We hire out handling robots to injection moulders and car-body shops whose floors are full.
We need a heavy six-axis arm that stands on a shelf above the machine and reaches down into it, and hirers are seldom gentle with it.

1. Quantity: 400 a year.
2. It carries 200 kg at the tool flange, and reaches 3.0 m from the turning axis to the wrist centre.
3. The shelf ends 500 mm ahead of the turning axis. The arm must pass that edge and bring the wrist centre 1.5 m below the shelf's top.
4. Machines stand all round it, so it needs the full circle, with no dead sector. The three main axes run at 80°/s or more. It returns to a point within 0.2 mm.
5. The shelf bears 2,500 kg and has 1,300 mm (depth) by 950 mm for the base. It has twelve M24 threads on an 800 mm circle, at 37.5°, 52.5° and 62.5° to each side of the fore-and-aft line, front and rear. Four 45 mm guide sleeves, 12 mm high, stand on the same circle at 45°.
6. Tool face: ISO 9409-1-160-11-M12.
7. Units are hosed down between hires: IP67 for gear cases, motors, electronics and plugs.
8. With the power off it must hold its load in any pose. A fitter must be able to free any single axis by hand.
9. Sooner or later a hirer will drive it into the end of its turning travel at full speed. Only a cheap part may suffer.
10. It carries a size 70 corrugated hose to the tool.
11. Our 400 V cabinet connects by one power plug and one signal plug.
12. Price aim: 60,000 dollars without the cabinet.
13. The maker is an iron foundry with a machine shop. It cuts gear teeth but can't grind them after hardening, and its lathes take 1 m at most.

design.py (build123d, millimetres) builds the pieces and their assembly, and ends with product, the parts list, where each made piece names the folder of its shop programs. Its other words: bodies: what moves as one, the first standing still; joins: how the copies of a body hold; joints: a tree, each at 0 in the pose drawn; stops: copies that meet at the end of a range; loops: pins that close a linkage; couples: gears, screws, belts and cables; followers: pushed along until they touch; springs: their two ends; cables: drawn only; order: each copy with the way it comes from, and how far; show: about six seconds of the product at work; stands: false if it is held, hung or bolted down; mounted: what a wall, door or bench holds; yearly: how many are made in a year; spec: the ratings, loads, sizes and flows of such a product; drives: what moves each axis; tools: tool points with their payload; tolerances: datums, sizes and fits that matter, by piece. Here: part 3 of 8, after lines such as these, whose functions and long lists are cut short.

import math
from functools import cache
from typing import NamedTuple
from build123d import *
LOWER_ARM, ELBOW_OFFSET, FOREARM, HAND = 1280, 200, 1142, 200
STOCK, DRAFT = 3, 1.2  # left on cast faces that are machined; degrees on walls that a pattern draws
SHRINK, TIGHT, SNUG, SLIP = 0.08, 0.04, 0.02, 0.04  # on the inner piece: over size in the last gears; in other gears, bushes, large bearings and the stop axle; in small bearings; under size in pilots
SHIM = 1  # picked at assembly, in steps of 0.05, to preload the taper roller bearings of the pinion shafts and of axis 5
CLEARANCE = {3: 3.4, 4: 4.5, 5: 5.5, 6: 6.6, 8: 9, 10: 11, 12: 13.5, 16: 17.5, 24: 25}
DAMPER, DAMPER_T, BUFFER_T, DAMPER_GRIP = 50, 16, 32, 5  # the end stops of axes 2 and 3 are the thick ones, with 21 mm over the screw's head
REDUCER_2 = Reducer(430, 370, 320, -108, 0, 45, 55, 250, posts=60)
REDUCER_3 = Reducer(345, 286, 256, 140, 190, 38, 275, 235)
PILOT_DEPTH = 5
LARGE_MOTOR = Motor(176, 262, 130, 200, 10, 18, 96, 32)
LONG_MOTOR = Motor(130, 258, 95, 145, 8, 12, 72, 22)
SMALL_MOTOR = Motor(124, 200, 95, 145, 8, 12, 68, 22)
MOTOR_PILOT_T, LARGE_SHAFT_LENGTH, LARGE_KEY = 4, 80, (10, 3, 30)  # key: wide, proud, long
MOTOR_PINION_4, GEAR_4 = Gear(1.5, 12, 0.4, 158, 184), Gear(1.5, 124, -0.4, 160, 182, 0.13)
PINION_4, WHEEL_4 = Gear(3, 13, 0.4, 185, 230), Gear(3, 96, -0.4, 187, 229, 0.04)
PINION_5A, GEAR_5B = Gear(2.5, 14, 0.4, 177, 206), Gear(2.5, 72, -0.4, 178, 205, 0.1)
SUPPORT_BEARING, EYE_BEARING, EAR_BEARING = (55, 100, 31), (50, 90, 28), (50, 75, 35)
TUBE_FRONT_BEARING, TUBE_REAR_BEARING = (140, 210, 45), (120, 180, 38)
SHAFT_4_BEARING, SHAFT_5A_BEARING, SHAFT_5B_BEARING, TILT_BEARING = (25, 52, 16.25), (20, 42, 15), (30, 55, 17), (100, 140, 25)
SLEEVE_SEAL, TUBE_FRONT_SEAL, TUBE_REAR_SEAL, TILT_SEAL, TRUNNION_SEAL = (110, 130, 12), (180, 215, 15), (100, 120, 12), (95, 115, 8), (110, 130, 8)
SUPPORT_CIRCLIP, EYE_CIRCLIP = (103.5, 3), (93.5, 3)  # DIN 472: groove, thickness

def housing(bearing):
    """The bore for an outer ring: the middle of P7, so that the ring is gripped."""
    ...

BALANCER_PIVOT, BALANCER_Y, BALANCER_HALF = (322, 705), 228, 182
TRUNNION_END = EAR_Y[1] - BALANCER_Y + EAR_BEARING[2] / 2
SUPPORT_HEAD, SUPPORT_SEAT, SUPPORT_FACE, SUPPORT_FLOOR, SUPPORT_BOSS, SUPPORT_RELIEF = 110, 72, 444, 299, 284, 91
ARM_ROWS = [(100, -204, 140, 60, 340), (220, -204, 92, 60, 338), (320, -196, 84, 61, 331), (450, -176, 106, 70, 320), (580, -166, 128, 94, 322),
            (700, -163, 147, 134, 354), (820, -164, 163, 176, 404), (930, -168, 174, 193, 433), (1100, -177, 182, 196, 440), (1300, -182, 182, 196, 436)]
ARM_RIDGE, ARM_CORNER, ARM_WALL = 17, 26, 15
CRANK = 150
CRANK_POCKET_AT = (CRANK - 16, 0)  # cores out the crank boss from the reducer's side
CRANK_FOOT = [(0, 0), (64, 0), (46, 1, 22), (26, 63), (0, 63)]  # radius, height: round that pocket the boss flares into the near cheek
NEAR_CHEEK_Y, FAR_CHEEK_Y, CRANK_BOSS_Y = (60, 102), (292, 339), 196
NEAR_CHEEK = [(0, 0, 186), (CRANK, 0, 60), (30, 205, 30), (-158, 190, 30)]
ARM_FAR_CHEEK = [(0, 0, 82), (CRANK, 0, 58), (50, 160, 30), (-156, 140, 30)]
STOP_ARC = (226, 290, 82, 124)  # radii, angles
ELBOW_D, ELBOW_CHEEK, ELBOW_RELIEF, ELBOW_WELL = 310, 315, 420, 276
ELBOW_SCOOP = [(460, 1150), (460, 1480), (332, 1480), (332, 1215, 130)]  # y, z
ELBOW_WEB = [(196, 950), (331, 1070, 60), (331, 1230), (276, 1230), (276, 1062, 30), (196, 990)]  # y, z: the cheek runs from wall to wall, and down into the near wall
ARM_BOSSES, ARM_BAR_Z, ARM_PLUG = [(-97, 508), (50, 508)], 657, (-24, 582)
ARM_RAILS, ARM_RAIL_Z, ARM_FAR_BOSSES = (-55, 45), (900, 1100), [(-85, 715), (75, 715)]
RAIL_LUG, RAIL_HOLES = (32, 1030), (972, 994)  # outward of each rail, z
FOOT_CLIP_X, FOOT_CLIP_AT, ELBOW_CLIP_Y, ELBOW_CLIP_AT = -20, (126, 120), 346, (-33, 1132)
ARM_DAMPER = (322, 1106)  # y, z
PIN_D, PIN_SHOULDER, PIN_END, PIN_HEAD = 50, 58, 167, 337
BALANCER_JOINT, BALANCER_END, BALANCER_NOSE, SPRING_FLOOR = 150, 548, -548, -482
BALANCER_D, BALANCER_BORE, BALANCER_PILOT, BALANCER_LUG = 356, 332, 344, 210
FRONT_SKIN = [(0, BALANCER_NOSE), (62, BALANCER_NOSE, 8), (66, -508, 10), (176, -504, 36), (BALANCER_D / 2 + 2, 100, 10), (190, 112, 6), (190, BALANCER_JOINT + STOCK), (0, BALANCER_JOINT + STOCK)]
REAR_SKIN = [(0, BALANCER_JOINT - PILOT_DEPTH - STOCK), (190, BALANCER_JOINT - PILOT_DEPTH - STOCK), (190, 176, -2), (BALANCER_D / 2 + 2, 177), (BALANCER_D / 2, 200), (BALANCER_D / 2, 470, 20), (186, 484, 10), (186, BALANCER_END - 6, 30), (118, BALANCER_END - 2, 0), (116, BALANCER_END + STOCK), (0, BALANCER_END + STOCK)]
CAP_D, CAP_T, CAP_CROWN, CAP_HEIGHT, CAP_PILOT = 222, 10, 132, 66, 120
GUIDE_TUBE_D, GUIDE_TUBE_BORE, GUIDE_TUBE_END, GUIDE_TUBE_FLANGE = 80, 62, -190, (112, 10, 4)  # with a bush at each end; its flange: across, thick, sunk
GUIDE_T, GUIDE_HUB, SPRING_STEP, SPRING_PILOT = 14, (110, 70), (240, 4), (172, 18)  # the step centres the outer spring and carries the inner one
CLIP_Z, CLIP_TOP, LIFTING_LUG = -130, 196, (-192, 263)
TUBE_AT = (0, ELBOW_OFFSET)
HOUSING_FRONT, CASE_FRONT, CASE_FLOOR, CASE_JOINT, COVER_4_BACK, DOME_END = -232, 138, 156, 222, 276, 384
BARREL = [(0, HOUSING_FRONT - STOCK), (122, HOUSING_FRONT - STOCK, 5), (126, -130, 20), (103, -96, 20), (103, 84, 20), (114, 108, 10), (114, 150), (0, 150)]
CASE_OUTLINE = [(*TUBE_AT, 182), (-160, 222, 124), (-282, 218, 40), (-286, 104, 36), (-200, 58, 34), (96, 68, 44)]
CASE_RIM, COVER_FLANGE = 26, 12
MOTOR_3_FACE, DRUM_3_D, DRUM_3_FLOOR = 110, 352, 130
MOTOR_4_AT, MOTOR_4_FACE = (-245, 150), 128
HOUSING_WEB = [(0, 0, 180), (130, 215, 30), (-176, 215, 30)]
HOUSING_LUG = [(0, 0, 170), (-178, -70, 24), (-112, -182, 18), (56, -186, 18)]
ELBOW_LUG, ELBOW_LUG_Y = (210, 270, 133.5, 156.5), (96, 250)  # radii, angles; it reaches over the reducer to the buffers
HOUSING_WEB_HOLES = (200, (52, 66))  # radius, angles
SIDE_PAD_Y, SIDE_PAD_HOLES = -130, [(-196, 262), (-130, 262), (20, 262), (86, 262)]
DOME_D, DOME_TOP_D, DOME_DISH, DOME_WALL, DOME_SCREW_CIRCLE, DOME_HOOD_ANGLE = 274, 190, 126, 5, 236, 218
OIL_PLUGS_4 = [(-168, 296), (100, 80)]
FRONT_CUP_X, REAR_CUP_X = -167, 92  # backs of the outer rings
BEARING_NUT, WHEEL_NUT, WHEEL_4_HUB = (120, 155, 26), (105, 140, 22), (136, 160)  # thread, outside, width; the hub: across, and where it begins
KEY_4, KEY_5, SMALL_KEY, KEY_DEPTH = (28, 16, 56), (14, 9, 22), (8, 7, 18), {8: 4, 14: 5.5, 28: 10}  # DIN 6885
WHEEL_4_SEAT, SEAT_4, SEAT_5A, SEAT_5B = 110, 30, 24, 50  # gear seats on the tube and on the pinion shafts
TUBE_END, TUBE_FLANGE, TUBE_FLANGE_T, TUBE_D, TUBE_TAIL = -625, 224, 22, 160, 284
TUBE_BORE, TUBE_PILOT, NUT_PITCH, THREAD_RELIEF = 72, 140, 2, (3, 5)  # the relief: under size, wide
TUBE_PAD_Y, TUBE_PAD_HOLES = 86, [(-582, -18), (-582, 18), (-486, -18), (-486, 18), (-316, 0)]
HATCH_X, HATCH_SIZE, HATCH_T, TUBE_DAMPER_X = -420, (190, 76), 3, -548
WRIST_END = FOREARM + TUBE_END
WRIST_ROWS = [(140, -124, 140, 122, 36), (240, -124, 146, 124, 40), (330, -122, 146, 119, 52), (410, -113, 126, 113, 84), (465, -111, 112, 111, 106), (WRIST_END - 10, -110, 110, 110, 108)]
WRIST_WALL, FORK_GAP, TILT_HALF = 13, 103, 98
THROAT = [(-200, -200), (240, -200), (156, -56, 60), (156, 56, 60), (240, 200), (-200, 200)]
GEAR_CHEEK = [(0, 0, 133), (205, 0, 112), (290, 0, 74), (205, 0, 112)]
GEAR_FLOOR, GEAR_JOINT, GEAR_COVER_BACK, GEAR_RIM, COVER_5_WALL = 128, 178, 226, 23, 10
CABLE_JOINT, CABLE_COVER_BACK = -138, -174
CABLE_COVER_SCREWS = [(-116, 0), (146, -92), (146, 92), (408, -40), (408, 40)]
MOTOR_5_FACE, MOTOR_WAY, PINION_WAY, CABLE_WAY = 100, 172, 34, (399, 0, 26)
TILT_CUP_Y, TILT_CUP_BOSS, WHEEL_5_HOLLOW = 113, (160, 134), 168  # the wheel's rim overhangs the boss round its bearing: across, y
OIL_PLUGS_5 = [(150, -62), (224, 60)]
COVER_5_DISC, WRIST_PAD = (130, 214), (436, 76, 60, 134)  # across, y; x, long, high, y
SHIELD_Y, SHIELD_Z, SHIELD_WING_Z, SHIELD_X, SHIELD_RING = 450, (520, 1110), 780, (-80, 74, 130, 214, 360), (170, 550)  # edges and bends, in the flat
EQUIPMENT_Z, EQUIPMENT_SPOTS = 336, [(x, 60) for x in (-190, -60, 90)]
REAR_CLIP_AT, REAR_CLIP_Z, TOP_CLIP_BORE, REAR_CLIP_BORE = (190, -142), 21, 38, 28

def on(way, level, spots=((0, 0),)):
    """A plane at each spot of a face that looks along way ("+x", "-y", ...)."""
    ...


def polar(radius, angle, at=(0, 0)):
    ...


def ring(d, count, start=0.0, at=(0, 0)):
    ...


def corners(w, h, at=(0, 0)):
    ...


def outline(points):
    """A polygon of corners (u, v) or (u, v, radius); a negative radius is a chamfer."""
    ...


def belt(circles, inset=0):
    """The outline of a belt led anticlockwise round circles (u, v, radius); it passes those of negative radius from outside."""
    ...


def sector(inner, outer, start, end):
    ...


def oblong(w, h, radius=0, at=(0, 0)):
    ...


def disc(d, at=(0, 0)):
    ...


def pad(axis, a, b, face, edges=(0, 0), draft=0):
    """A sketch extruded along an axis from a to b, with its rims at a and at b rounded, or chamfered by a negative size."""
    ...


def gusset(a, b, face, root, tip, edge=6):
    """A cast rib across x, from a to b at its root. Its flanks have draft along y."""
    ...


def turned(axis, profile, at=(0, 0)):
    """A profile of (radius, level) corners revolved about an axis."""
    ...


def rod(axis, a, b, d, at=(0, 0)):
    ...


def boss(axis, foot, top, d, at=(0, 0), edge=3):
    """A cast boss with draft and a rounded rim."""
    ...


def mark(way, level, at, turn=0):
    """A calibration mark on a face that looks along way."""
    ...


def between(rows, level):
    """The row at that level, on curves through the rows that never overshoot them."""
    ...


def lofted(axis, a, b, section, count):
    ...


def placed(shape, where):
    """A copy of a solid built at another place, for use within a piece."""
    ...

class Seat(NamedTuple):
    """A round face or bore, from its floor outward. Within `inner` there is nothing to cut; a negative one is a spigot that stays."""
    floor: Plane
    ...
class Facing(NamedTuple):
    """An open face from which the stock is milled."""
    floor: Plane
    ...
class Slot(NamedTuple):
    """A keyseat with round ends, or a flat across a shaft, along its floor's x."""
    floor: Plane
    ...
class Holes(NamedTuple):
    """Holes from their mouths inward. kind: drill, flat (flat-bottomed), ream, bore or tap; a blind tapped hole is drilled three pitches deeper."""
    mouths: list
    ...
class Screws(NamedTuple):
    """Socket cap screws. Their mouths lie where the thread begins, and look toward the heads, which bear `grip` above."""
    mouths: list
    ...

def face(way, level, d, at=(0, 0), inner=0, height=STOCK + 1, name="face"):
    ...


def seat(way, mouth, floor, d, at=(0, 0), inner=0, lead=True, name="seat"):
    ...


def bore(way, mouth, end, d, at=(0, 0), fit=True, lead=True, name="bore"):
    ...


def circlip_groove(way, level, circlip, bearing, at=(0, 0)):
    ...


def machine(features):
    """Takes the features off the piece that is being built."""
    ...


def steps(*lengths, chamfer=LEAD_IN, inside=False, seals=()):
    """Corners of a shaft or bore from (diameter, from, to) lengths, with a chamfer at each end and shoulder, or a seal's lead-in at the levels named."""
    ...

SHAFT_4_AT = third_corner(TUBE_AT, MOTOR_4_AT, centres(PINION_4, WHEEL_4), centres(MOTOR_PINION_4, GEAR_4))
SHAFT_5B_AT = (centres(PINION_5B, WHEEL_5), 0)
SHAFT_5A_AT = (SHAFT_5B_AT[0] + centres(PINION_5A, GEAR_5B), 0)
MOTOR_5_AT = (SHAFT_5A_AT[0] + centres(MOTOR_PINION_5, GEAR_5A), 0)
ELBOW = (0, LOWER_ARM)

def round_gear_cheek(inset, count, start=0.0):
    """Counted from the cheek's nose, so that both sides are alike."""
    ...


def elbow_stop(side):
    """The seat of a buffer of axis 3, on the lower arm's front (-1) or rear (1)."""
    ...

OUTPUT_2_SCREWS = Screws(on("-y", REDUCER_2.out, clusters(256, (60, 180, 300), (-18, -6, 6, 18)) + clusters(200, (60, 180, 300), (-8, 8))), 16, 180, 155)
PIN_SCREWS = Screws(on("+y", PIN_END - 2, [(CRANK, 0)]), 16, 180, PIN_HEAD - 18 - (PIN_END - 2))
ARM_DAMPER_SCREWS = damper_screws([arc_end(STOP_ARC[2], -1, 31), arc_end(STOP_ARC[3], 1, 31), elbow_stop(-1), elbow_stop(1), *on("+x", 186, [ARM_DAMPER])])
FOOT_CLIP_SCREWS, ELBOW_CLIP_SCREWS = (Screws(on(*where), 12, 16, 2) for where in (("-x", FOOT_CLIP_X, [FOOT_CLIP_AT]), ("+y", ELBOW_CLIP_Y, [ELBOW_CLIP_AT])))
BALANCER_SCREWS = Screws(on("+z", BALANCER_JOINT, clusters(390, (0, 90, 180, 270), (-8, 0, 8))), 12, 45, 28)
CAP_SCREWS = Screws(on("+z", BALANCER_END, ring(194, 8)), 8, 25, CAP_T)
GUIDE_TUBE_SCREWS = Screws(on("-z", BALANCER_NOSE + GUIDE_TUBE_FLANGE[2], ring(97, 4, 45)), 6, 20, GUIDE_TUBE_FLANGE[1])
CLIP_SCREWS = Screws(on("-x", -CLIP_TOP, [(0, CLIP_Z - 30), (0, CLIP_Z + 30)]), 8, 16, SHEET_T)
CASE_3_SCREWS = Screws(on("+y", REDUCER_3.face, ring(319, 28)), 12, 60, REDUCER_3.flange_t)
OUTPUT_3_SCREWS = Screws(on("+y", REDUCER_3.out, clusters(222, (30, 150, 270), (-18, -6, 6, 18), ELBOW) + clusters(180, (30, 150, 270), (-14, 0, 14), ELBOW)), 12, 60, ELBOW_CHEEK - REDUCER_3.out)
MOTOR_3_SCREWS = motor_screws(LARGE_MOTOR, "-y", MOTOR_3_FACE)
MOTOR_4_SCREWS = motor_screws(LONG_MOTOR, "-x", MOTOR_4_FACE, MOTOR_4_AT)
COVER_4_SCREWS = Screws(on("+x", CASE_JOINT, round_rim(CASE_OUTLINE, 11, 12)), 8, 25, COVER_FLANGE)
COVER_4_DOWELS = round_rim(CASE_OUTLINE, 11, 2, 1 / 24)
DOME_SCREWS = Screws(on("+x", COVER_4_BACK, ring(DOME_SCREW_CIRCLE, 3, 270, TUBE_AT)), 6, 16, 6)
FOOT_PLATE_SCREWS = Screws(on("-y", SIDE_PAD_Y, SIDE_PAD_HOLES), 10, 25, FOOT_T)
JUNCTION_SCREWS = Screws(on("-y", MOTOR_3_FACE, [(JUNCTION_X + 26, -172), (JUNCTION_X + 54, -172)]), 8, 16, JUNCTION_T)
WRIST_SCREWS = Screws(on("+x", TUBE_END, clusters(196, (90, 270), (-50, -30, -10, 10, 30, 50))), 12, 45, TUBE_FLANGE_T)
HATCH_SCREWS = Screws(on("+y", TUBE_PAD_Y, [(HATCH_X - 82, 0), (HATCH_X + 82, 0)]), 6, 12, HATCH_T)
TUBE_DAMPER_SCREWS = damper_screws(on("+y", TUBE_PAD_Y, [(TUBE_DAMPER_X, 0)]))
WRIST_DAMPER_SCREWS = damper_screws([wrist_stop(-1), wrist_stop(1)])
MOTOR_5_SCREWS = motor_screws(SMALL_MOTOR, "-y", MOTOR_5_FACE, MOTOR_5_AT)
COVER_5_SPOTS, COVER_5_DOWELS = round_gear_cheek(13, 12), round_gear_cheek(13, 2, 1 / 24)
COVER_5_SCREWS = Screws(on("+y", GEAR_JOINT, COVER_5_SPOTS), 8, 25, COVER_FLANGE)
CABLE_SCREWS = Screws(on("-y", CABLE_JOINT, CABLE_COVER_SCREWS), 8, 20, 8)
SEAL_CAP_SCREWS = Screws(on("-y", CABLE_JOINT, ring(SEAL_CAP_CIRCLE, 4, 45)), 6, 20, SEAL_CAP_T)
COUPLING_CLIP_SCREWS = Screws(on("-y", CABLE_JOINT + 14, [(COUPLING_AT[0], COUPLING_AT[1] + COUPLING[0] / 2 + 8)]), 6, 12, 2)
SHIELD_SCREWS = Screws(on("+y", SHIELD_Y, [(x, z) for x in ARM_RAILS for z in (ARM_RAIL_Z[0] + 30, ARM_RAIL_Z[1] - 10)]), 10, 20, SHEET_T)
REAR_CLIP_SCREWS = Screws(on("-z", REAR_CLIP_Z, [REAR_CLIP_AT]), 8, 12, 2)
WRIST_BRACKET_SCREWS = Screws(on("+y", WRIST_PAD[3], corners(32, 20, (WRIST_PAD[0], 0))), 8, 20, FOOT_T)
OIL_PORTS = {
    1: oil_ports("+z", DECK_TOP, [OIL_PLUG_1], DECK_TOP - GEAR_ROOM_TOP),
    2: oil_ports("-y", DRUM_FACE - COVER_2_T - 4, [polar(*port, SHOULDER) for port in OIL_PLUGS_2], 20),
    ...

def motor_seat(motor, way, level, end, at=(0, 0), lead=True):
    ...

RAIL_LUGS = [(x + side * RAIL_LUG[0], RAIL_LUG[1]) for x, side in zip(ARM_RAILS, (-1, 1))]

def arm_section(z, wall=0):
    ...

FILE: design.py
@cache
def lower_arm_blank():
    near = lambda z: between(ARM_ROWS, z)[3]
    far = lambda z: between(ARM_ROWS, z)[4]
    cheek = REDUCER_3.out - PILOT_DEPTH
    with BuildPart() as arm:
        add(lofted("z", ARM_ROWS[0][0], ARM_ROWS[-1][0] - 20, arm_section, 18))
        add(lofted("z", ARM_ROWS[0][0] - 5, LOWER_ARM - 60, lambda z: arm_section(z, ARM_WALL), 18), mode=Mode.SUBTRACT)
        add([
            pad("x", -230, 230, oblong(FAR_CHEEK_Y[0] - NEAR_CHEEK_Y[1], 200, 40, ((FAR_CHEEK_Y[0] + NEAR_CHEEK_Y[1]) / 2, 62))),
            # Elbow: one cheek, relieved for the reducer on the near side and scooped out on the far side
            pad("y", 150, cheek + 6, belt([(*ELBOW, ELBOW_RELIEF / 2), (230, LOWER_ARM - 10, 80), (0, LOWER_ARM + 100, 120), (-230, LOWER_ARM - 10, 80)])),
        ], mode=Mode.SUBTRACT)
        add([
            pad("y", cheek + 4, 331, belt([(*ELBOW, ELBOW_D / 2), (-130, 1090, 30), (130, 1090, 30)]), (4, 8)),
            rod("y", cheek, cheek + 10, REDUCER_3.carrier + 50, ELBOW),
            lofted("z", ELBOW_WEB[0][1] - 5, ELBOW_WEB[2][1] + 5, lambda z: arm_section(z, ARM_WALL / 2), 6).intersect(pad("x", -230, 230, outline(ELBOW_WEB))).solid(),
        ])
        add([
            pad("x", -230, 230, outline(ELBOW_SCOOP)),
            pad("y", ELBOW_CHEEK + STOCK, 460, belt([(*ELBOW, ELBOW_WELL / 2 - STOCK), (0, LOWER_ARM - 70, 100)])),
        ], mode=Mode.SUBTRACT)
        add([placed(pad("z", 0, 146, oblong(104, 80, 10, (-20, 0))), elbow_stop(side)) for side in (-1, 1)], mode=Mode.SUBTRACT)
        add([placed(pad("z", 0, -36, oblong(54, 58, 6), (0, 8)), elbow_stop(side)) for side in (-1, 1)])
        # Foot: two cheeks, the crank boss and the stop lug
        add([
            pad("y", NEAR_CHEEK_Y[0] - 2, NEAR_CHEEK_Y[1] + 1, belt(NEAR_CHEEK), (5, 8)),
            boss("y", NEAR_CHEEK_Y[0] + 5, REDUCER_2.out - PILOT_DEPTH, REDUCER_2.carrier + 36, edge=0),
            pad("y", FAR_CHEEK_Y[0] - 1, FAR_CHEEK_Y[1], belt(ARM_FAR_CHEEK), (8, 8)),
            boss("y", NEAR_CHEEK_Y[1] - 5, CRANK_BOSS_Y - 2, 90, (CRANK, 0), 8),
            placed(turned("y", CRANK_FOOT, CRANK_POCKET_AT), Pos(0, NEAR_CHEEK_Y[1], 0)),
            rod("y", CRANK_BOSS_Y - 4, CRANK_BOSS_Y + STOCK, PIN_SHOULDER - 1.5, (CRANK, 0)),
            boss("y", FAR_CHEEK_Y[0] + 5, 264, 96, (CRANK, 0), 8),
            boss("y", FAR_CHEEK_Y[0] + 5, SUPPORT_BOSS, 146, edge=4),
            pad("x", FOOT_CLIP_X, FOOT_CLIP_X + 30, oblong(52, 40, 12, (FOOT_CLIP_AT[0] - 8, FOOT_CLIP_AT[1]))),
        ])
        add(pad("y", 6, 75, sector(*STOP_ARC), (4, 0)))
        add([boss("y", REDUCER_2.out - PILOT_DEPTH - 1, 116, 42, CRANK_POCKET_AT, -4), rod("y", PIN_END + 1, CRANK_BOSS_Y + 2 * STOCK, PIN_D - 8, (CRANK, 0))], mode=Mode.SUBTRACT)
        # Bosses for the user's brackets, and the closed core hole
        add([
            *[boss("y", near(z) + 10, near(z) - 16, 32, (x, z)) for x, z in ARM_BOSSES],
            pad("y", near(ARM_BAR_Z) + 10, near(ARM_BAR_Z) - 14, belt([(x, ARM_BAR_Z, 16.5) for x, _ in ARM_BOSSES]), (0, 4), DRAFT),
        ])
        add(placed(pad("y", 6, -20, disc(88), draft=-18), Pos(ARM_PLUG[0], near(ARM_PLUG[1]), ARM_PLUG[1]) * Rot(-15, 0, 0)), mode=Mode.SUBTRACT)
        add([
            *[pad("y", 421, SHIELD_Y, belt([(x, z, 16.5) for z in ARM_RAIL_Z]), (0, 4), DRAFT) for x in ARM_RAILS],
            *[pad("y", 428, SHIELD_Y - 1, belt([(x, RAIL_LUG[1], 14.5), (*at, 14.5)]), (0, 3), DRAFT) for x, at in zip(ARM_RAILS, RAIL_LUGS)],
            boss("y", ELBOW_CHEEK - 5, ELBOW_CLIP_Y, 30, ELBOW_CLIP_AT),
            mark("+z", STOP_ARC[1], (0, 24), 90),
            mark("+z", LOWER_ARM + ELBOW_D / 2, (0, 296), 90),
            *[boss("y", far(z) - 10, far(z) + 22, 32, (x, z)) for x, z in ARM_FAR_BOSSES],
            pad("x", 168, 186, oblong(60, 60, 8, ARM_DAMPER)),
        ])
    return arm.part


LOWER_ARM_CUTS = [
    seat("-y", REDUCER_2.out - PILOT_DEPTH, REDUCER_2.out, REDUCER_2.carrier, name="reducer 2 seat"),
    OUTPUT_2_SCREWS.tapped("reducer 2 screws"),
    seat("-y", REDUCER_3.out - PILOT_DEPTH, REDUCER_3.out, REDUCER_3.carrier, ELBOW, name="reducer 3 seat"),
    *OUTPUT_3_SCREWS.clear("reducer 3 screws", STOCK),
    seat("+y", FAR_CHEEK_Y[1], SUPPORT_FLOOR, housing(SUPPORT_BEARING), inner=SUPPORT_RELIEF, name="support bearing seat"),
    circlip_groove("+y", SUPPORT_FLOOR + SUPPORT_BEARING[2], SUPPORT_CIRCLIP, SUPPORT_BEARING),
    bore("+y", SUPPORT_FLOOR, SUPPORT_BOSS - 1, SUPPORT_RELIEF, fit=False, name="relief"),
    bore("+y", FAR_CHEEK_Y[1], 262, PIN_SHOULDER, (CRANK, 0), name="far pin bore"),
    Holes(on("+y", CRANK_BOSS_Y, [(CRANK, 0)]), PIN_D, CRANK_BOSS_Y - PIN_END + 2, "bore", name="near pin bore"),
    face("+y", CRANK_BOSS_Y, PIN_SHOULDER - 1, (CRANK, 0), PIN_D, name="spacer face"),
    PIN_SCREWS.tapped("pin screw"),
    SHIELD_SCREWS.tapped("shield screws"),
    ARM_DAMPER_SCREWS.tapped("dampers"),
    *[screws.tapped("cable clip") for screws in (FOOT_CLIP_SCREWS, ELBOW_CLIP_SCREWS)],
    Holes(on("+y", SHIELD_Y, [(x, z) for x in ARM_RAILS for z in RAIL_HOLES]) + on("+y", SHIELD_Y - 1, RAIL_LUGS), 10, 14, "tap", name="bracket holes"),
    Holes([on("-y", between(ARM_ROWS, z)[3] - drop, [(x, z)])[0] for x, z, drop in [(*p, 16) for p in ARM_BOSSES] + [(x, ARM_BAR_Z, 14) for x, _ in ARM_BOSSES]], 10, 14, "tap", name="bracket holes"),
    Holes([on("+y", between(ARM_ROWS, z)[4] + 22, [(x, z)])[0] for x, z in ARM_FAR_BOSSES], 10, 14, "tap", name="bracket holes"),
]


def make_lower_arm():
    with BuildPart() as arm:
        add(lower_arm_blank())
        machine(LOWER_ARM_CUTS)
    return arm.part


# ======== Balancer housings
def balancer_lugs(a, b, edges):
    lug = pad("z", a, b, outline([(150, -112), (BALANCER_LUG, -40, 14), (BALANCER_LUG, 40, 14), (150, 112)]), edges)
    return [placed(lug, Rot(0, 0, angle)) for angle in (0, 90, 180, 270)]


def spring_seat(level):
    """The inner spring's pilot and the outer spring's step, from the axis outward."""
    pilot, step = level + SPRING_PILOT[1], level + SPRING_STEP[1]
    return [(0, pilot), (SPRING_PILOT[0] / 2 - 1, pilot, -2), (SPRING_PILOT[0] / 2, step), (SPRING_STEP[0] / 2 - 1, step, -2), (SPRING_STEP[0] / 2, level)]


@cache
def balancer_front_blank():
    with BuildPart() as housing:
        add([
            turned("z", FRONT_SKIN),
            *balancer_lugs(112, BALANCER_JOINT + STOCK, (6, 0)),
            *[boss("y", side * 140, side * (BALANCER_HALF + STOCK), 110, edge=-3) for side in (-1, 1)],
            *[boss("y", side * 170, side * (TRUNNION_END + STOCK), EAR_BEARING[0] + 10 + 2 * STOCK, edge=0) for side in (-1, 1)],
            pad("x", -160, -CLIP_TOP, belt([(0, CLIP_Z - 30, 16), (0, CLIP_Z + 30, 16)]), (0, 3)),
        ])
        add([
            turned("z", [*spring_seat(SPRING_FLOOR), (BALANCER_BORE / 2 - 0.5, SPRING_FLOOR, -2), (BALANCER_BORE / 2, BALANCER_JOINT + 2 * STOCK), (0, BALANCER_JOINT + 2 * STOCK)]),
            rod("z", BALANCER_NOSE - 1, 0, GUIDE_TUBE_D - 2 * STOCK),
        ], mode=Mode.SUBTRACT)
    return housing.part


BALANCER_FRONT_CUTS = [
    Holes(on("-z", FRONT_SKIN[2][1], ring(160, 4, 45)), 9, SPRING_FLOOR + SPRING_PILOT[1] - FRONT_SKIN[2][1] + 1, through=True, name="vents"),
    Facing(on("+z", BALANCER_JOINT)[0], 2 * BALANCER_LUG + 4, 2 * BALANCER_LUG + 4, "joint face"),
    seat("+z", BALANCER_JOINT, BALANCER_JOINT - PILOT_DEPTH - 1, BALANCER_PILOT, inner=BALANCER_BORE, name="pilot"),
    BALANCER_SCREWS.tapped("joint screws"),
    face("-z", BALANCER_NOSE + GUIDE_TUBE_FLANGE[2], GUIDE_TUBE_FLANGE[0] + 2, inner=GUIDE_TUBE_D, height=GUIDE_TUBE_FLANGE[2], name="face for the guide tube"),
    bore("-z", BALANCER_NOSE + GUIDE_TUBE_FLANGE[2], SPRING_FLOOR + SPRING_PILOT[1] + 1, GUIDE_TUBE_D, name="guide tube bore"),
    GUIDE_TUBE_SCREWS.tapped("guide tube screws"),
    *[cut for way, side in (("-y", -1), ("+y", 1)) for cut in (
        face(way, side * TRUNNION_END, 76, name="trunnion end"),
        Seat(on(way, side * (TRUNNION_END - EAR_BEARING[2]))[0], 76, EAR_BEARING[2] + 1, -(EAR_BEARING[0] + SNUG), True, name="trunnion"),
        Seat(on(way, side * BALANCER_HALF)[0], 116, TRUNNION_END - BALANCER_HALF, -(EAR_BEARING[0] + 10), name="trunnion shoulder"))],
    CLIP_SCREWS.tapped("bracket screws"),
]


def make_balancer_front():
    with BuildPart() as housing:
        add(balancer_front_blank())
        machine(BALANCER_FRONT_CUTS)
    return housing.part


@cache
def balancer_rear_blank():
    with BuildPart() as housing:
        add([
            turned("z", REAR_SKIN),
            *balancer_lugs(BALANCER_JOINT - STOCK, BALANCER_JOINT + BALANCER_SCREWS.grip + STOCK, (0, 2)),
            pad("x", -170, -210, oblong(16, 70, 3, (0, LIFTING_LUG[1])), draft=DRAFT).intersect(pad("y", -9, 9, outline([(-170, 232), (-206, 250, 14), (-206, 276, 14), (-170, 296)]))).solid(),
            pad("y", -42, 42, outline([(110, 470), (192, 470, 4), (192, BALANCER_END - 1, 6), (110, BALANCER_END - 1)]), (3, 3)),
            *[pad("x", -3, 3, outline([(side * 120, 190), (side * 181, 190), (side * 181, 470), (side * 188, 484), (side * 188, BALANCER_END - 4, 30), (side * 120, BALANCER_END)]), (2, 2)) for side in (-1, 1)],
        ])
        add(turned("z", [(0, 130), (BALANCER_BORE / 2, 130), (BALANCER_BORE / 2, BALANCER_END - 28, -10), (CAP_PILOT / 2 - STOCK, BALANCER_END - 28), (CAP_PILOT / 2 - STOCK, BALANCER_END + 10), (0, BALANCER_END + 10)]), mode=Mode.SUBTRACT)
    return housing.part


BALANCER_REAR_CUTS = [
    Facing(on("-z", BALANCER_JOINT - PILOT_DEPTH)[0], 384, 384, "end of the spigot"),
    Seat(on("-z", BALANCER_JOINT)[0], 2 * BALANCER_LUG + 16, PILOT_DEPTH + 1, -(BALANCER_PILOT - 0.2), True, name="spigot and joint face"),
    face("+z", BALANCER_JOINT + BALANCER_SCREWS.grip, 2 * BALANCER_LUG + 16, inner=-366, name="face for the screw heads"),
    Holes([-mouth for mouth in BALANCER_SCREWS.mouths], CLEARANCE[12], BALANCER_SCREWS.grip + STOCK + 1, through=True, name="joint screws"),
    face("+z", BALANCER_END, 240, inner=CAP_PILOT, name="cap face"),
    bore("+z", BALANCER_END, BALANCER_END - 30, CAP_PILOT, fit=False, name="cap bore"),
    CAP_SCREWS.tapped("cap screws"),
    Holes(on("+y", 8, [LIFTING_LUG]), 12, 18, through=True, name="lifting hole"),
]


def make_balancer_rear():
    with BuildPart() as housing:
        add(balancer_rear_blank())
        machine(BALANCER_REAR_CUTS)
    return housing.part


# ======== Arm housing and its covers
@cache
def arm_housing_blank():
    with BuildPart() as housing:
        add([
            turned("x", BARREL, TUBE_AT),
            pad("x", CASE_JOINT + STOCK, CASE_FRONT + 2, belt(CASE_OUTLINE), (0, 14), DRAFT),
            boss("z", REAR_CLIP_Z + 12, REAR_CLIP_Z, 26, REAR_CLIP_AT, 1),
            pad("x", CASE_FLOOR, MOTOR_4_FACE - STOCK, oblong(135, 135, 32, MOTOR_4_AT), draft=DRAFT),
            boss("x", CASE_FRONT + 10, MOTOR_4_FACE + 1, 76, SHAFT_4_AT, 6),
            turned("y", [(0, MOTOR_3_FACE - STOCK), (112, MOTOR_3_FACE - STOCK), (118, 120), (DRUM_3_D / 2 + 0.6, 120), (DRUM_3_D / 2 - 1, REDUCER_3.face + STOCK), (0, REDUCER_3.face + STOCK)]),
            pad("y", 112, 152, belt(HOUSING_WEB), (8, 14), DRAFT),
            pad("y", 60, 120, outline([(-205, 150, 12), (150, 150), (150, 290), (-205, 290, 20)]), draft=DRAFT),
            pad("y", MOTOR_3_FACE, 160, belt(HOUSING_LUG), (6, 6), DRAFT),
            pad("y", *ELBOW_LUG_Y, sector(*ELBOW_LUG), (6, -3), DRAFT),
            # Gussets before and behind motor 3
            gusset(-148, -122, outline([(-92, 140), (-70, 70, 20), (60, 20, 40), (122, -92), (122, 140)]), 126, -100),
            gusset(122, 148, outline([(-60, 100), (-60, 14), (20, 14, 40), (116, -70), (150, -70), (150, 100)]), 154, -70),
            # Pads for the user's equipment
            pad("y", -70, SIDE_PAD_Y - STOCK, outline([(-218, 150, 14), (-108, 150, 14), (-108, 284, 14), (-218, 284, 14)]), (0, 2), 3),
            pad("y", -50, SIDE_PAD_Y + 3, belt([(*at, 24) for at in SIDE_PAD_HOLES[2:]]), (0, 2), 3),
            *[boss("y", SIDE_PAD_Y + 6, SIDE_PAD_Y - STOCK, 36, at, 0) for at in SIDE_PAD_HOLES[2:]],
            *[boss("z", 270, EQUIPMENT_Z, 36, at) for at in EQUIPMENT_SPOTS],
            mark("+z", DRUM_3_D / 2 - 1, (0, 176), 90),
            mark("+z", ELBOW_OFFSET + 123, (HOUSING_FRONT + 16, 0)),
        ])
        add([
            turned("y", [(0, DRUM_3_FLOOR), (REDUCER_3.pilot / 2 + 3, DRUM_3_FLOOR, -4), (REDUCER_3.pilot / 2 + 3, REDUCER_3.face - 12, -2), (0, REDUCER_3.face - 12)]),
            turned("x", [(0, -180), (98, -180), (98, -140), (86, -110), (86, 50), (83, 70), (83, 120), (0, 120)], TUBE_AT),
            pad("x", CASE_JOINT + 10, CASE_FLOOR, belt(CASE_OUTLINE, CASE_RIM - 1.6), (0, -4), DRAFT),
        ], mode=Mode.SUBTRACT)
    return housing.part


SHAFT_4_CUP_X = (GEAR_4.low - SHAFT_4_BEARING[2] - 3, PINION_4.high + SHAFT_4_BEARING[2] + 2)
ARM_HOUSING_CUTS = [
    Facing(on("+x", CASE_JOINT, [(-70, 195)])[0], 520, 390, "joint face"),
    seat("+x", CASE_FLOOR, REAR_CUP_X, housing(TUBE_REAR_BEARING), TUBE_AT, 168, name="rear bearing seat"),
    seat("+x", CASE_FLOOR, SHAFT_4_CUP_X[0], housing(SHAFT_4_BEARING), SHAFT_4_AT, name="shaft bearing seat"),
    Holes(on("+x", SHAFT_4_CUP_X[0], [SHAFT_4_AT]), 42, 3, "flat", name="relief"),
    COVER_4_SCREWS.tapped("cover screws"),
    Holes(on("+x", CASE_JOINT, COVER_4_DOWELS), 8, 13, "ream", name="dowel holes"),
    MOTOR_4_SCREWS.tapped("motor 4 screws"),
    face("-x", HOUSING_FRONT, 250, TUBE_AT, TUBE_FRONT_SEAL[1], name="front face"),
    seat("-x", HOUSING_FRONT, HOUSING_FRONT + 17, TUBE_FRONT_SEAL[1], TUBE_AT, TUBE_FRONT_BEARING[1], name="seal seat"),
    seat("-x", HOUSING_FRONT + 17, FRONT_CUP_X, housing(TUBE_FRONT_BEARING), TUBE_AT, 196, name="front bearing seat"),
    *motor_seat(LONG_MOTOR, "-x", MOTOR_4_FACE, CASE_FLOOR + 1, MOTOR_4_AT, lead=False),
    face("+y", REDUCER_3.face, DRUM_3_D + 4, inner=REDUCER_3.pilot, name="reducer face"),
    bore("+y", REDUCER_3.face, REDUCER_3.face - 13, REDUCER_3.pilot, name="reducer pilot"),
    CASE_3_SCREWS.tapped("reducer screws"),
    MOTOR_3_SCREWS.tapped_from_behind("motor 3 screws", DRUM_3_FLOOR - MOTOR_3_FACE),
    face("-y", MOTOR_3_FACE, 228, inner=LARGE_MOTOR.pilot, name="motor 3 face"),
    bore("+y", DRUM_3_FLOOR, MOTOR_3_FACE - STOCK - 1, LARGE_MOTOR.pilot, lead=False, name="motor 3 pilot"),
    Facing(on("-y", SIDE_PAD_Y, [(-163, 217)])[0], 126, 150, "bracket pad"),
    Holes(on("-y", SIDE_PAD_Y - STOCK, SIDE_PAD_HOLES[2:]), 40, STOCK, "flat", name="spot faces"),
    FOOT_PLATE_SCREWS.tapped("bracket screws"),
    JUNCTION_SCREWS.tapped("junction bracket"),
    Holes(on("+z", EQUIPMENT_Z, EQUIPMENT_SPOTS), 12, 18, "tap", name="equipment holes"),
    REAR_CLIP_SCREWS.tapped("cable clip"),
    Holes(on("+y", 152, [polar(HOUSING_WEB_HOLES[0], angle) for angle in HOUSING_WEB_HOLES[1]]), 10, 14, "tap", name="bracket holes"),
    OIL_PORTS[3],
]


def make_arm_housing():
    with BuildPart() as housing:
        add(arm_housing_blank())
        machine(ARM_HOUSING_CUTS)
    return housing.part


@cache
def gear_cover_4_blank():
    back = COVER_4_BACK - 2
    with BuildPart() as cover:
        add([
            pad("x", CASE_JOINT - STOCK, CASE_JOINT + COVER_FLANGE, belt(CASE_OUTLINE), (0, 3), 2),
            pad("x", CASE_JOINT, back, belt(CASE_OUTLINE, 17), (0, 12), 5),
            boss("x", back - 10, COVER_4_BACK, DOME_D + 4, TUBE_AT, -1),
            *[boss("x", back - 20, back + 4, 36, at) for at in OIL_PLUGS_4],
        ])
        with BuildPart(mode=Mode.SUBTRACT):
            add(pad("x", CASE_JOINT - STOCK - 1, back - 14, belt(CASE_OUTLINE, CASE_RIM), (0, -4), 3))
            add([boss("x", back, PINION_4.high + 3, 72, SHAFT_4_AT), *[boss("x", back, back - 19, 18, at, 0) for at in ring(DOME_SCREW_CIRCLE, 3, 270, TUBE_AT)]], mode=Mode.SUBTRACT)
    return cover.part


GEAR_COVER_4_CUTS = [
    *COVER_4_SCREWS.clear(sunk=16),
    Facing(on("-x", CASE_JOINT, [(-70, 195)])[0], 520, 390, "joint face"),
    seat("-x", PINION_4.high + 3, SHAFT_4_CUP_X[1] + SHIM, housing(SHAFT_4_BEARING), SHAFT_4_AT, name="shaft bearing seat"),
    Holes(on("-x", SHAFT_4_CUP_X[1] + SHIM, [SHAFT_4_AT]), 42, 3, "flat", name="relief"),
    bore("-x", COVER_4_BACK - 16, COVER_4_BACK + 1, TUBE_REAR_SEAL[1], TUBE_AT, name="seal bore"),
    Holes(on("-x", CASE_JOINT, COVER_4_DOWELS), 8, COVER_FLANGE + 1, "ream", True, name="dowel holes"),
    DOME_SCREWS.tapped("dome screws"),
    OIL_PORTS[4],
]


def make_gear_cover_4():
    with BuildPart() as cover:
        add(gear_cover_4_blank())
        machine(GEAR_COVER_4_CUTS)
    return cover.part


@cache
def cable_dome_blank():
    """About the tube's axis, from the gear cover's back. The harness comes in under a hood."""
    height, low = DOME_END - COVER_4_BACK, lambda wall: -STOCK - bool(wall)

    def shell(wall):
        return turned("z", [(0, low(wall)), (DOME_D / 2 - wall, low(wall)), (DOME_D / 2 - 8 - wall, 62 - wall / 2, 30), (DOME_TOP_D / 2 - wall / 2, height - wall, 16 - wall), (DOME_DISH / 2 + 5 + wall / 2, height - wall, 4),
                            (DOME_DISH / 2, height - 7 - wall, 4), (0, height - 7 - wall)])

    def hood(wall):
        return placed(pad("x", 70, DOME_D / 2 + 4 + wall, outline([(-36 + wall, low(wall)), (36 - wall, low(wall)), (30 - wall, 66 - wall, 22 - wall), (-30 + wall, 66 - wall, 22 - wall)])), Rot(0, 0, DOME_HOOD_ANGLE))

    def niches(wall):
        niche = pad("z", low(wall) if wall else DOME_SCREWS.grip, height + 5, oblong(60 + 2 * wall, 36 + 2 * wall, 10 + wall, (DOME_SCREW_CIRCLE / 2 + 16, 0)), draft=-DRAFT)
        return [placed(niche, Rot(0, 0, 270 + 120 * k)) for k in range(3)]

    with BuildPart() as dome:
        add([shell(0), hood(0)])
        add(niches(0), mode=Mode.SUBTRACT)
        with BuildPart(mode=Mode.SUBTRACT):
            add([shell(DOME_WALL), hood(DOME_WALL)])
            add(niches(DOME_WALL), mode=Mode.SUBTRACT)
    return dome.part


CABLE_DOME_CUTS = [*Screws(on("+z", 0, ring(DOME_SCREW_CIRCLE, 3, 270)), *DOME_SCREWS[1:]).clear(), Facing(on("-z", 0)[0], DOME_D + 20, DOME_D + 10, "joint face")]


def make_cable_dome():
    with BuildPart() as dome:
        add(cable_dome_blank())
        machine(CABLE_DOME_CUTS)
    return dome.part


# ======== Tube
TUBE_SEAL_X, TUBE_CONE_X = HOUSING_FRONT - 4, FRONT_CUP_X - TUBE_FRONT_BEARING[2]
REAR_CONE_X, WHEEL_NUT_X = REAR_CUP_X + TUBE_REAR_BEARING[2], WHEEL_4.high
# The first nut preloads the bearings, cold and before the wheel is there; the second keeps the wheel on its shoulder. Each thread: diameter, from its relief to its end
TUBE_THREADS = [(BEARING_NUT[0], REAR_CONE_X - 1, WHEEL_4_HUB[1]), (WHEEL_NUT[0], WHEEL_NUT_X - 1, WHEEL_NUT_X + WHEEL_NUT[2] + 3)]
TUBE_RELIEFS = [(d - THREAD_RELIEF[0], start - THREAD_RELIEF[1], start) for d, start, _ in TUBE_THREADS]
TUBE_JOURNALS = steps((TUBE_FRONT_SEAL[0], TUBE_SEAL_X, TUBE_CONE_X), (TUBE_FRONT_BEARING[0] + TIGHT, TUBE_CONE_X, FRONT_CUP_X + 2), (132, FRONT_CUP_X + 2, REAR_CUP_X - 12),
                      (TUBE_REAR_BEARING[0] + SNUG, REAR_CUP_X - 12, TUBE_RELIEFS[0][1]), (BEARING_NUT[0], TUBE_RELIEFS[0][1], TUBE_THREADS[0][2]), (WHEEL_4_SEAT + SHRINK, TUBE_THREADS[0][2], TUBE_RELIEFS[1][1]),
                      (WHEEL_NUT[0], TUBE_RELIEFS[1][1], TUBE_THREADS[1][2]), (TUBE_REAR_SEAL[0], TUBE_THREADS[1][2], TUBE_TAIL), seals=(TUBE_CONE_X, TUBE_TAIL))[2:]

@cache
def tube_blank():
    flange = TUBE_END + TUBE_FLANGE_T + 2
    skin = [(0, TUBE_END - STOCK), (TUBE_FLANGE / 2, TUBE_END - STOCK), (TUBE_FLANGE / 2, flange - 1.5, 3), (TUBE_D / 2, flange + 1.5, 8), (TUBE_D / 2, -330, 300), (102, -252, 10), (102, TUBE_SEAL_X - STOCK, -2),
            (93, TUBE_SEAL_X + STOCK), (93, TUBE_CONE_X + STOCK - 1), (73, TUBE_CONE_X + STOCK + 1), (73, FRONT_CUP_X + 5), (69, FRONT_CUP_X + 9), (69, REAR_CUP_X - 9), (63, REAR_CUP_X - 5), (63, WHEEL_4_HUB[1] + STOCK), (58, WHEEL_4_HUB[1] + 8),
            (58, WHEEL_NUT_X), (53, TUBE_TAIL), (0, TUBE_TAIL)]
    with BuildPart() as tube:
        add([
            turned("x", skin),
            pad("y", -50, -TUBE_PAD_Y, outline([(flange - 2, -40), (-288, -40, 38), (-288, 40, 38), (flange - 2, 40)]), (0, 4), 4),
            pad("y", 50, TUBE_PAD_Y, oblong(HATCH_SIZE[0] + 10, HATCH_SIZE[1] + 10, 36, (HATCH_X, 0)), (0, 3), 4),
            pad("y", 50, TUBE_PAD_Y, oblong(DAMPER + 40, DAMPER + 24, 8, (TUBE_DAMPER_X + 14, 0)), (0, 3), 4),
            *[pad("y", TUBE_PAD_Y - 4, TUBE_PAD_Y + 4, oblong(DAMPER - 10, 6, 2, (TUBE_DAMPER_X, side * (DAMPER / 2 + 3))), draft=2) for side in (-1, 1)],  # they keep the damper from turning
            mark("+z", 101, (TUBE_SEAL_X - 14, 0)),
        ])
        add([
            turned("x", [(0, TUBE_END - 10), (66, TUBE_END - 10), (66, -260), (50, -190), (50, 30), (TUBE_BORE / 2, 110), (TUBE_BORE / 2, TUBE_TAIL + 10), (0, TUBE_TAIL + 10)]),
            pad("y", 30, 100, oblong(130, 50, 24, (HATCH_X, 0))),
        ], mode=Mode.SUBTRACT)
    return tube.part


TUBE_KEY_X, TUBE_KEY_DEPTH = WHEEL_4_HUB[1] + 3 + KEY_4[2] / 2, KEY_DEPTH[KEY_4[0]]
TUBE_CUTS = [
    face("-x", TUBE_END, TUBE_FLANGE + 4, inner=TUBE_PILOT, name="flange face"),
    seat("-x", TUBE_END, TUBE_END + 8, TUBE_PILOT, inner=132, name="wrist pilot"),
    face("+x", TUBE_END + TUBE_FLANGE_T, TUBE_FLANGE + 4, inner=-176, height=STOCK, name="face for the screw heads"),
    Holes(on("-x", TUBE_END, [(m.origin.Y, m.origin.Z) for m in WRIST_SCREWS.mouths]), CLEARANCE[12], TUBE_FLANGE_T + 1, through=True, name="wrist screws"),
    Holes(on("-y", -TUBE_PAD_Y, TUBE_PAD_HOLES), 16, 1, "flat", name="spot faces"),
    Holes(on("-y", -TUBE_PAD_Y, TUBE_PAD_HOLES), 10, 10, "tap", name="bracket holes"),
    HATCH_SCREWS.tapped("hatch screws"),
    TUBE_DAMPER_SCREWS.tapped("damper"),
    Slot(on("+z", WHEEL_4_SEAT / 2 - TUBE_KEY_DEPTH, [(TUBE_KEY_X, 0)])[0], KEY_4[2], KEY_4[0], TUBE_KEY_DEPTH),
]


def make_tube():
    with BuildPart() as tube:
        add(tube_blank())
        add(turned("x", [(110, TUBE_SEAL_X), (TUBE_FRONT_SEAL[0] / 2, TUBE_SEAL_X), *[(d / 2, x) for d, x in TUBE_JOURNALS], (0, TUBE_TAIL), (0, TUBE_TAIL + 5), (110, TUBE_TAIL + 5)]), mode=Mode.SUBTRACT)
        add([turned("x", [(d / 2, a), (70, a), (70, b), (d / 2, b)]) for d, a, b in TUBE_RELIEFS], mode=Mode.SUBTRACT)
        machine(TUBE_CUTS)
    return tube.part


# ======== Wrist
def wrist_section(x, wall=0):
    _, near, far, half, radius = between(WRIST_ROWS, x)
    return oblong(far - near - 2 * wall, 2 * (half - wall), radius - wall, ((near + far) / 2, 0))


def cable_plan(inset=0):
    upper = [(-140 + 1.2 * inset, 0, 40 - inset), (-62 + inset / 2, -113 + inset, 130 - inset), (352 - inset / 2, -113 + inset, 70 - inset), (432 - inset / 2, -48 + inset, 30), (492 - inset, -44 + inset, max(18 - inset, 6))]
    return outline(upper + [(x, -z, r) for x, z, r in upper[:0:-1]])


@cache
def wrist_fork_blank():
    with BuildPart() as fork:
        add(lofted("x", WRIST_ROWS[0][0], WRIST_ROWS[-1][0], wrist_section, 12))
        add([
            turned("x", [(0, WRIST_END - 34), (TUBE_FLANGE / 2 + 1, WRIST_END - 34, -2), (TUBE_FLANGE / 2 + 1, WRIST_END + STOCK), (TUBE_PILOT / 2 + STOCK, WRIST_END + STOCK), (TUBE_PILOT / 2 + STOCK, WRIST_END + 6), (0, WRIST_END + 6)]),
            pad("y", GEAR_FLOOR + 8, GEAR_JOINT + STOCK, belt(GEAR_CHEEK)),
            pad("y", GEAR_FLOOR + 8, 112, belt(GEAR_CHEEK), (0, 5), 40),
            pad("y", FORK_GAP, 122, belt([(0, 0, 86), (200, 0, 78)]), (7, 0)),
            pad("y", -FORK_GAP + 1, CABLE_JOINT - STOCK, cable_plan(), (12, 0)),
            pad("y", -60, -FORK_GAP - 15, outline([(200, -100, 20), (352, -100, 60), (430, -42, 30), (484, -40), (484, 40), (430, 42, 30), (352, 100, 60), (200, 100, 20)])),
            pad("y", 100, WRIST_PAD[3], oblong(*WRIST_PAD[1:3], 24, (WRIST_PAD[0], 0)), (0, 6), 10),
            mark("-x", -130, (-124, 0)),
        ])
        add(pad("y", -FORK_GAP, FORK_GAP, outline(THROAT)), mode=Mode.SUBTRACT)
        add([pad("y", -38, 38, outline([(166, side * 70, 0), (186, side * 104, 6), (226, side * 130, 6), (240, side * 110), (200, side * 70)]), (4, 4)) for side in (-1, 1)])
        with BuildPart(mode=Mode.SUBTRACT):
            add(lofted("x", 212, WRIST_END - 40, lambda x: wrist_section(x, WRIST_WALL), 10))
            add(pad("y", MOTOR_5_FACE - STOCK, 200, oblong(400, 300, 0, (230, 0))), mode=Mode.SUBTRACT)
        add([
            rod("x", WRIST_END - 60, WRIST_END + 10, 118),
            pad("y", -106, MOTOR_5_FACE - STOCK, outline([(176, -46, 20), (214, -106), (214, 106), (176, 46, 20)])),
            pad("y", GEAR_FLOOR, GEAR_JOINT + 10, belt(GEAR_CHEEK, GEAR_RIM), (-3, 0)),
            pad("y", CABLE_JOINT - 10, 0, belt([(*MOTOR_5_AT, MOTOR_WAY / 2), CABLE_WAY])),
            pad("y", CABLE_JOINT - 10, CABLE_JOINT + 14, oblong(170, 110, 20, (180, 0))),
        ], mode=Mode.SUBTRACT)
        add(boss("y", GEAR_FLOOR - 2, TILT_CUP_BOSS[1], TILT_CUP_BOSS[0], edge=0))
        add([placed(pad("z", -22, 0, oblong(DAMPER + 10, DAMPER + 10, 6)), stop) for stop in WRIST_DAMPER_SCREWS.mouths])
        add([placed(pad("z", 0, 40, oblong(DAMPER + 6, DAMPER + 6, 6)), stop) for stop in WRIST_DAMPER_SCREWS.mouths], mode=Mode.SUBTRACT)
    return fork.part


CONE_5 = (GEAR_FLOOR + 1, PINION_5A.high + 1)
SHAFTS_5 = [(SHAFT_5A_AT, SHAFT_5A_BEARING), (SHAFT_5B_AT, SHAFT_5B_BEARING)]


def cups_5(bearing):
    """The backs of a pinion shaft's outer rings, in the fork and in the cover."""
    return CONE_5[0] - bearing[2], CONE_5[1] + bearing[2]


WRIST_FORK_CUTS = [
    Holes(on("-x", THROAT[2][0], corners(64, 36)), 6.6, 22, through=True, name="drains"),
    Facing(on("+y", GEAR_JOINT, [(115, 0)])[0], 510, 280, "gear cover face"),
    seat("+y", TILT_CUP_BOSS[1], TILT_CUP_Y, housing(TILT_BEARING), inner=TILT_SEAL[1], name="tilt bearing seat"),
    bore("+y", TILT_CUP_Y, FORK_GAP - 1, TILT_SEAL[1], name="seal bore"),
    *[seat("+y", GEAR_FLOOR, cups_5(bearing)[0], housing(bearing), at, name="shaft bearing seat") for at, bearing in SHAFTS_5],
    *[Holes(on("+y", cups_5(bearing)[0], [at]), bearing[1] - 8, 3, "flat", name="relief") for at, bearing in SHAFTS_5],
    Holes(on("+y", GEAR_FLOOR, [MOTOR_5_AT]), PINION_WAY, GEAR_FLOOR - MOTOR_5_FACE + STOCK + 1, "flat", name="way for the pinion"),
    COVER_5_SCREWS.tapped("cover screws"),
    Holes(on("+y", GEAR_JOINT, COVER_5_DOWELS), 8, 13, "ream", name="dowel holes"),
    Facing(on("-y", CABLE_JOINT, [(178, 0)])[0], 640, 232, "cable cover face"),
    seat("-y", CABLE_JOINT, -TILT_CUP_Y, housing(TILT_BEARING), inner=TILT_SEAL[1], name="tilt bearing seat"),
    bore("-y", -TILT_CUP_Y, -FORK_GAP + 2, TILT_SEAL[1], name="seal bore"),
    face("-y", MOTOR_5_FACE, MOTOR_WAY - 4, MOTOR_5_AT, PINION_WAY, name="motor face"),
    seat("-y", MOTOR_5_FACE, MOTOR_5_FACE + MOTOR_PILOT_T + 2, SMALL_MOTOR.pilot, MOTOR_5_AT, PINION_WAY, lead=False, name="motor pilot"),
    MOTOR_5_SCREWS.tapped("motor screws"),
    CABLE_SCREWS.tapped("cable cover screws"),
    SEAL_CAP_SCREWS.tapped("seal cap screws"),
    COUPLING_CLIP_SCREWS.tapped("cable clip"),
    WRIST_DAMPER_SCREWS.tapped("dampers"),
    WRIST_BRACKET_SCREWS.tapped("hose bracket"),
    Seat(on("+x", WRIST_END)[0], TUBE_FLANGE + 8, 7, -(TUBE_PILOT - 0.05), True, name="spigot and joint face"),
    WRIST_SCREWS.at(Pos(FOREARM, 0, 0)).tapped("tube screws"),
]


def make_wrist_fork():
    with BuildPart() as fork:
        add(wrist_fork_blank())
        machine(WRIST_FORK_CUTS)
    return fork.part


def gear_cover_5_skin(wall):
    """Full height over the gear shafts, and sloping down over the wheel."""
    slope = [(-150, GEAR_JOINT + 16, 0), (-60, GEAR_JOINT + 24, 200), (10, GEAR_JOINT + 32, 100), (60, GEAR_COVER_BACK + 2, 0), (60, 260, 0), (-150, 260, 0)]
    with BuildPart() as skin:
        add(pad("y", GEAR_JOINT - STOCK - bool(wall), GEAR_COVER_BACK - wall, belt(GEAR_CHEEK, 1.3 * wall), (0, 20 - wall), 8))
        add(pad("z", -150, 150, outline([(x, y - wall, r) for x, y, r in slope])), mode=Mode.SUBTRACT)
    return skin.part


@cache
def gear_cover_5_blank():
    with BuildPart() as cover:
        add([
            gear_cover_5_skin(0),
            *[boss("y", GEAR_COVER_BACK - 24, GEAR_COVER_BACK + 1, 34, at, -1) for at in OIL_PLUGS_5],
            *[boss("y", GEAR_COVER_BACK - 10, GEAR_COVER_BACK + 4, bearing[1] + 14, at, 2) for at, bearing in SHAFTS_5],
            boss("y", GEAR_JOINT + 12, COVER_5_DISC[1], COVER_5_DISC[0], edge=2),
        ])
        with BuildPart(mode=Mode.SUBTRACT):
            add(gear_cover_5_skin(COVER_5_WALL))
            add([
                *[rod("y", GEAR_JOINT - 2 * STOCK, GEAR_COVER_BACK, d, at) for d, spots in ((32, COVER_5_SPOTS), (20, COVER_5_DOWELS)) for at in spots],
                *[boss("y", GEAR_COVER_BACK, PINION_5A.high + 2, bearing[1] + 16, at, 0) for at, bearing in SHAFTS_5],
                *[boss("y", GEAR_COVER_BACK, GEAR_COVER_BACK - 15, 32, at, 0) for at in OIL_PLUGS_5],
            ], mode=Mode.SUBTRACT)
        add([pad("y", GEAR_JOINT + COVER_FLANGE + 2, GEAR_COVER_BACK + 5, belt([(*at, 10), (*outer, 13)]), draft=-DRAFT) for at, outer in zip(COVER_5_SPOTS, round_gear_cheek(-3, len(COVER_5_SPOTS)))], mode=Mode.SUBTRACT)
    return cover.part


GEAR_COVER_5_CUTS = [
    *COVER_5_SCREWS.clear(sunk=2),
    Facing(on("-y", GEAR_JOINT, [(115, 0)])[0], 510, 280, "joint face"),
    *[seat("-y", PINION_5A.high + 2, cups_5(bearing)[1] + SHIM, housing(bearing), at, name="shaft bearing seat") for at, bearing in SHAFTS_5],
    Holes(on("-y", GEAR_JOINT, COVER_5_DOWELS), 8, 13, "ream", name="dowel holes"),
    OIL_PORTS[5],
]


def make_gear_cover_5():
    with BuildPart() as cover:
        add(gear_cover_5_blank())
        machine(GEAR_COVER_5_CUTS)
    return cover.part


def cable_cover_skin(wall):
    """Bevelled all round, and sloping down to the tube."""
    back = CABLE_COVER_BACK + wall
    with BuildPart() as skin:
        add(pad("y", CABLE_JOINT + STOCK + bool(wall), back - 1, cable_plan(2 * wall), (0, 0), 3))
        add(pad("z", -130, 130, outline([(-170, -120), (-170, back + 34), (-60, back, 120), (290, back, 200), (520, back + 30), (520, -120)])), mode=Mode.INTERSECT)
        add(pad("x", -180, 530, outline([(-120, -140), (back + 36, -140), (back - 0.5, -52, 90), (back - 0.5, 52, 90), (back + 36, 140), (-120, 140)])), mode=Mode.INTERSECT)
    return skin.part


@cache
def cable_cover_blank():
    with BuildPart() as cover:
        add(cable_cover_skin(0))
        with BuildPart(mode=Mode.SUBTRACT):
            add(cable_cover_skin(5))
            add([boss("y", CABLE_COVER_BACK, CABLE_JOINT + 10, 26, at, 0) for at in CABLE_COVER_SCREWS], mode=Mode.SUBTRACT)
    return cover.part


CABLE_COVER_CUTS = [*CABLE_SCREWS.clear(sunk=28), Facing(on("+y", CABLE_JOINT, [(178, 0)])[0], 640, 232, "joint face")]


def make_cable_cover():
    with BuildPart() as cover:
        add(cable_cover_blank())
        machine(CABLE_COVER_CUTS)
    return cover.part
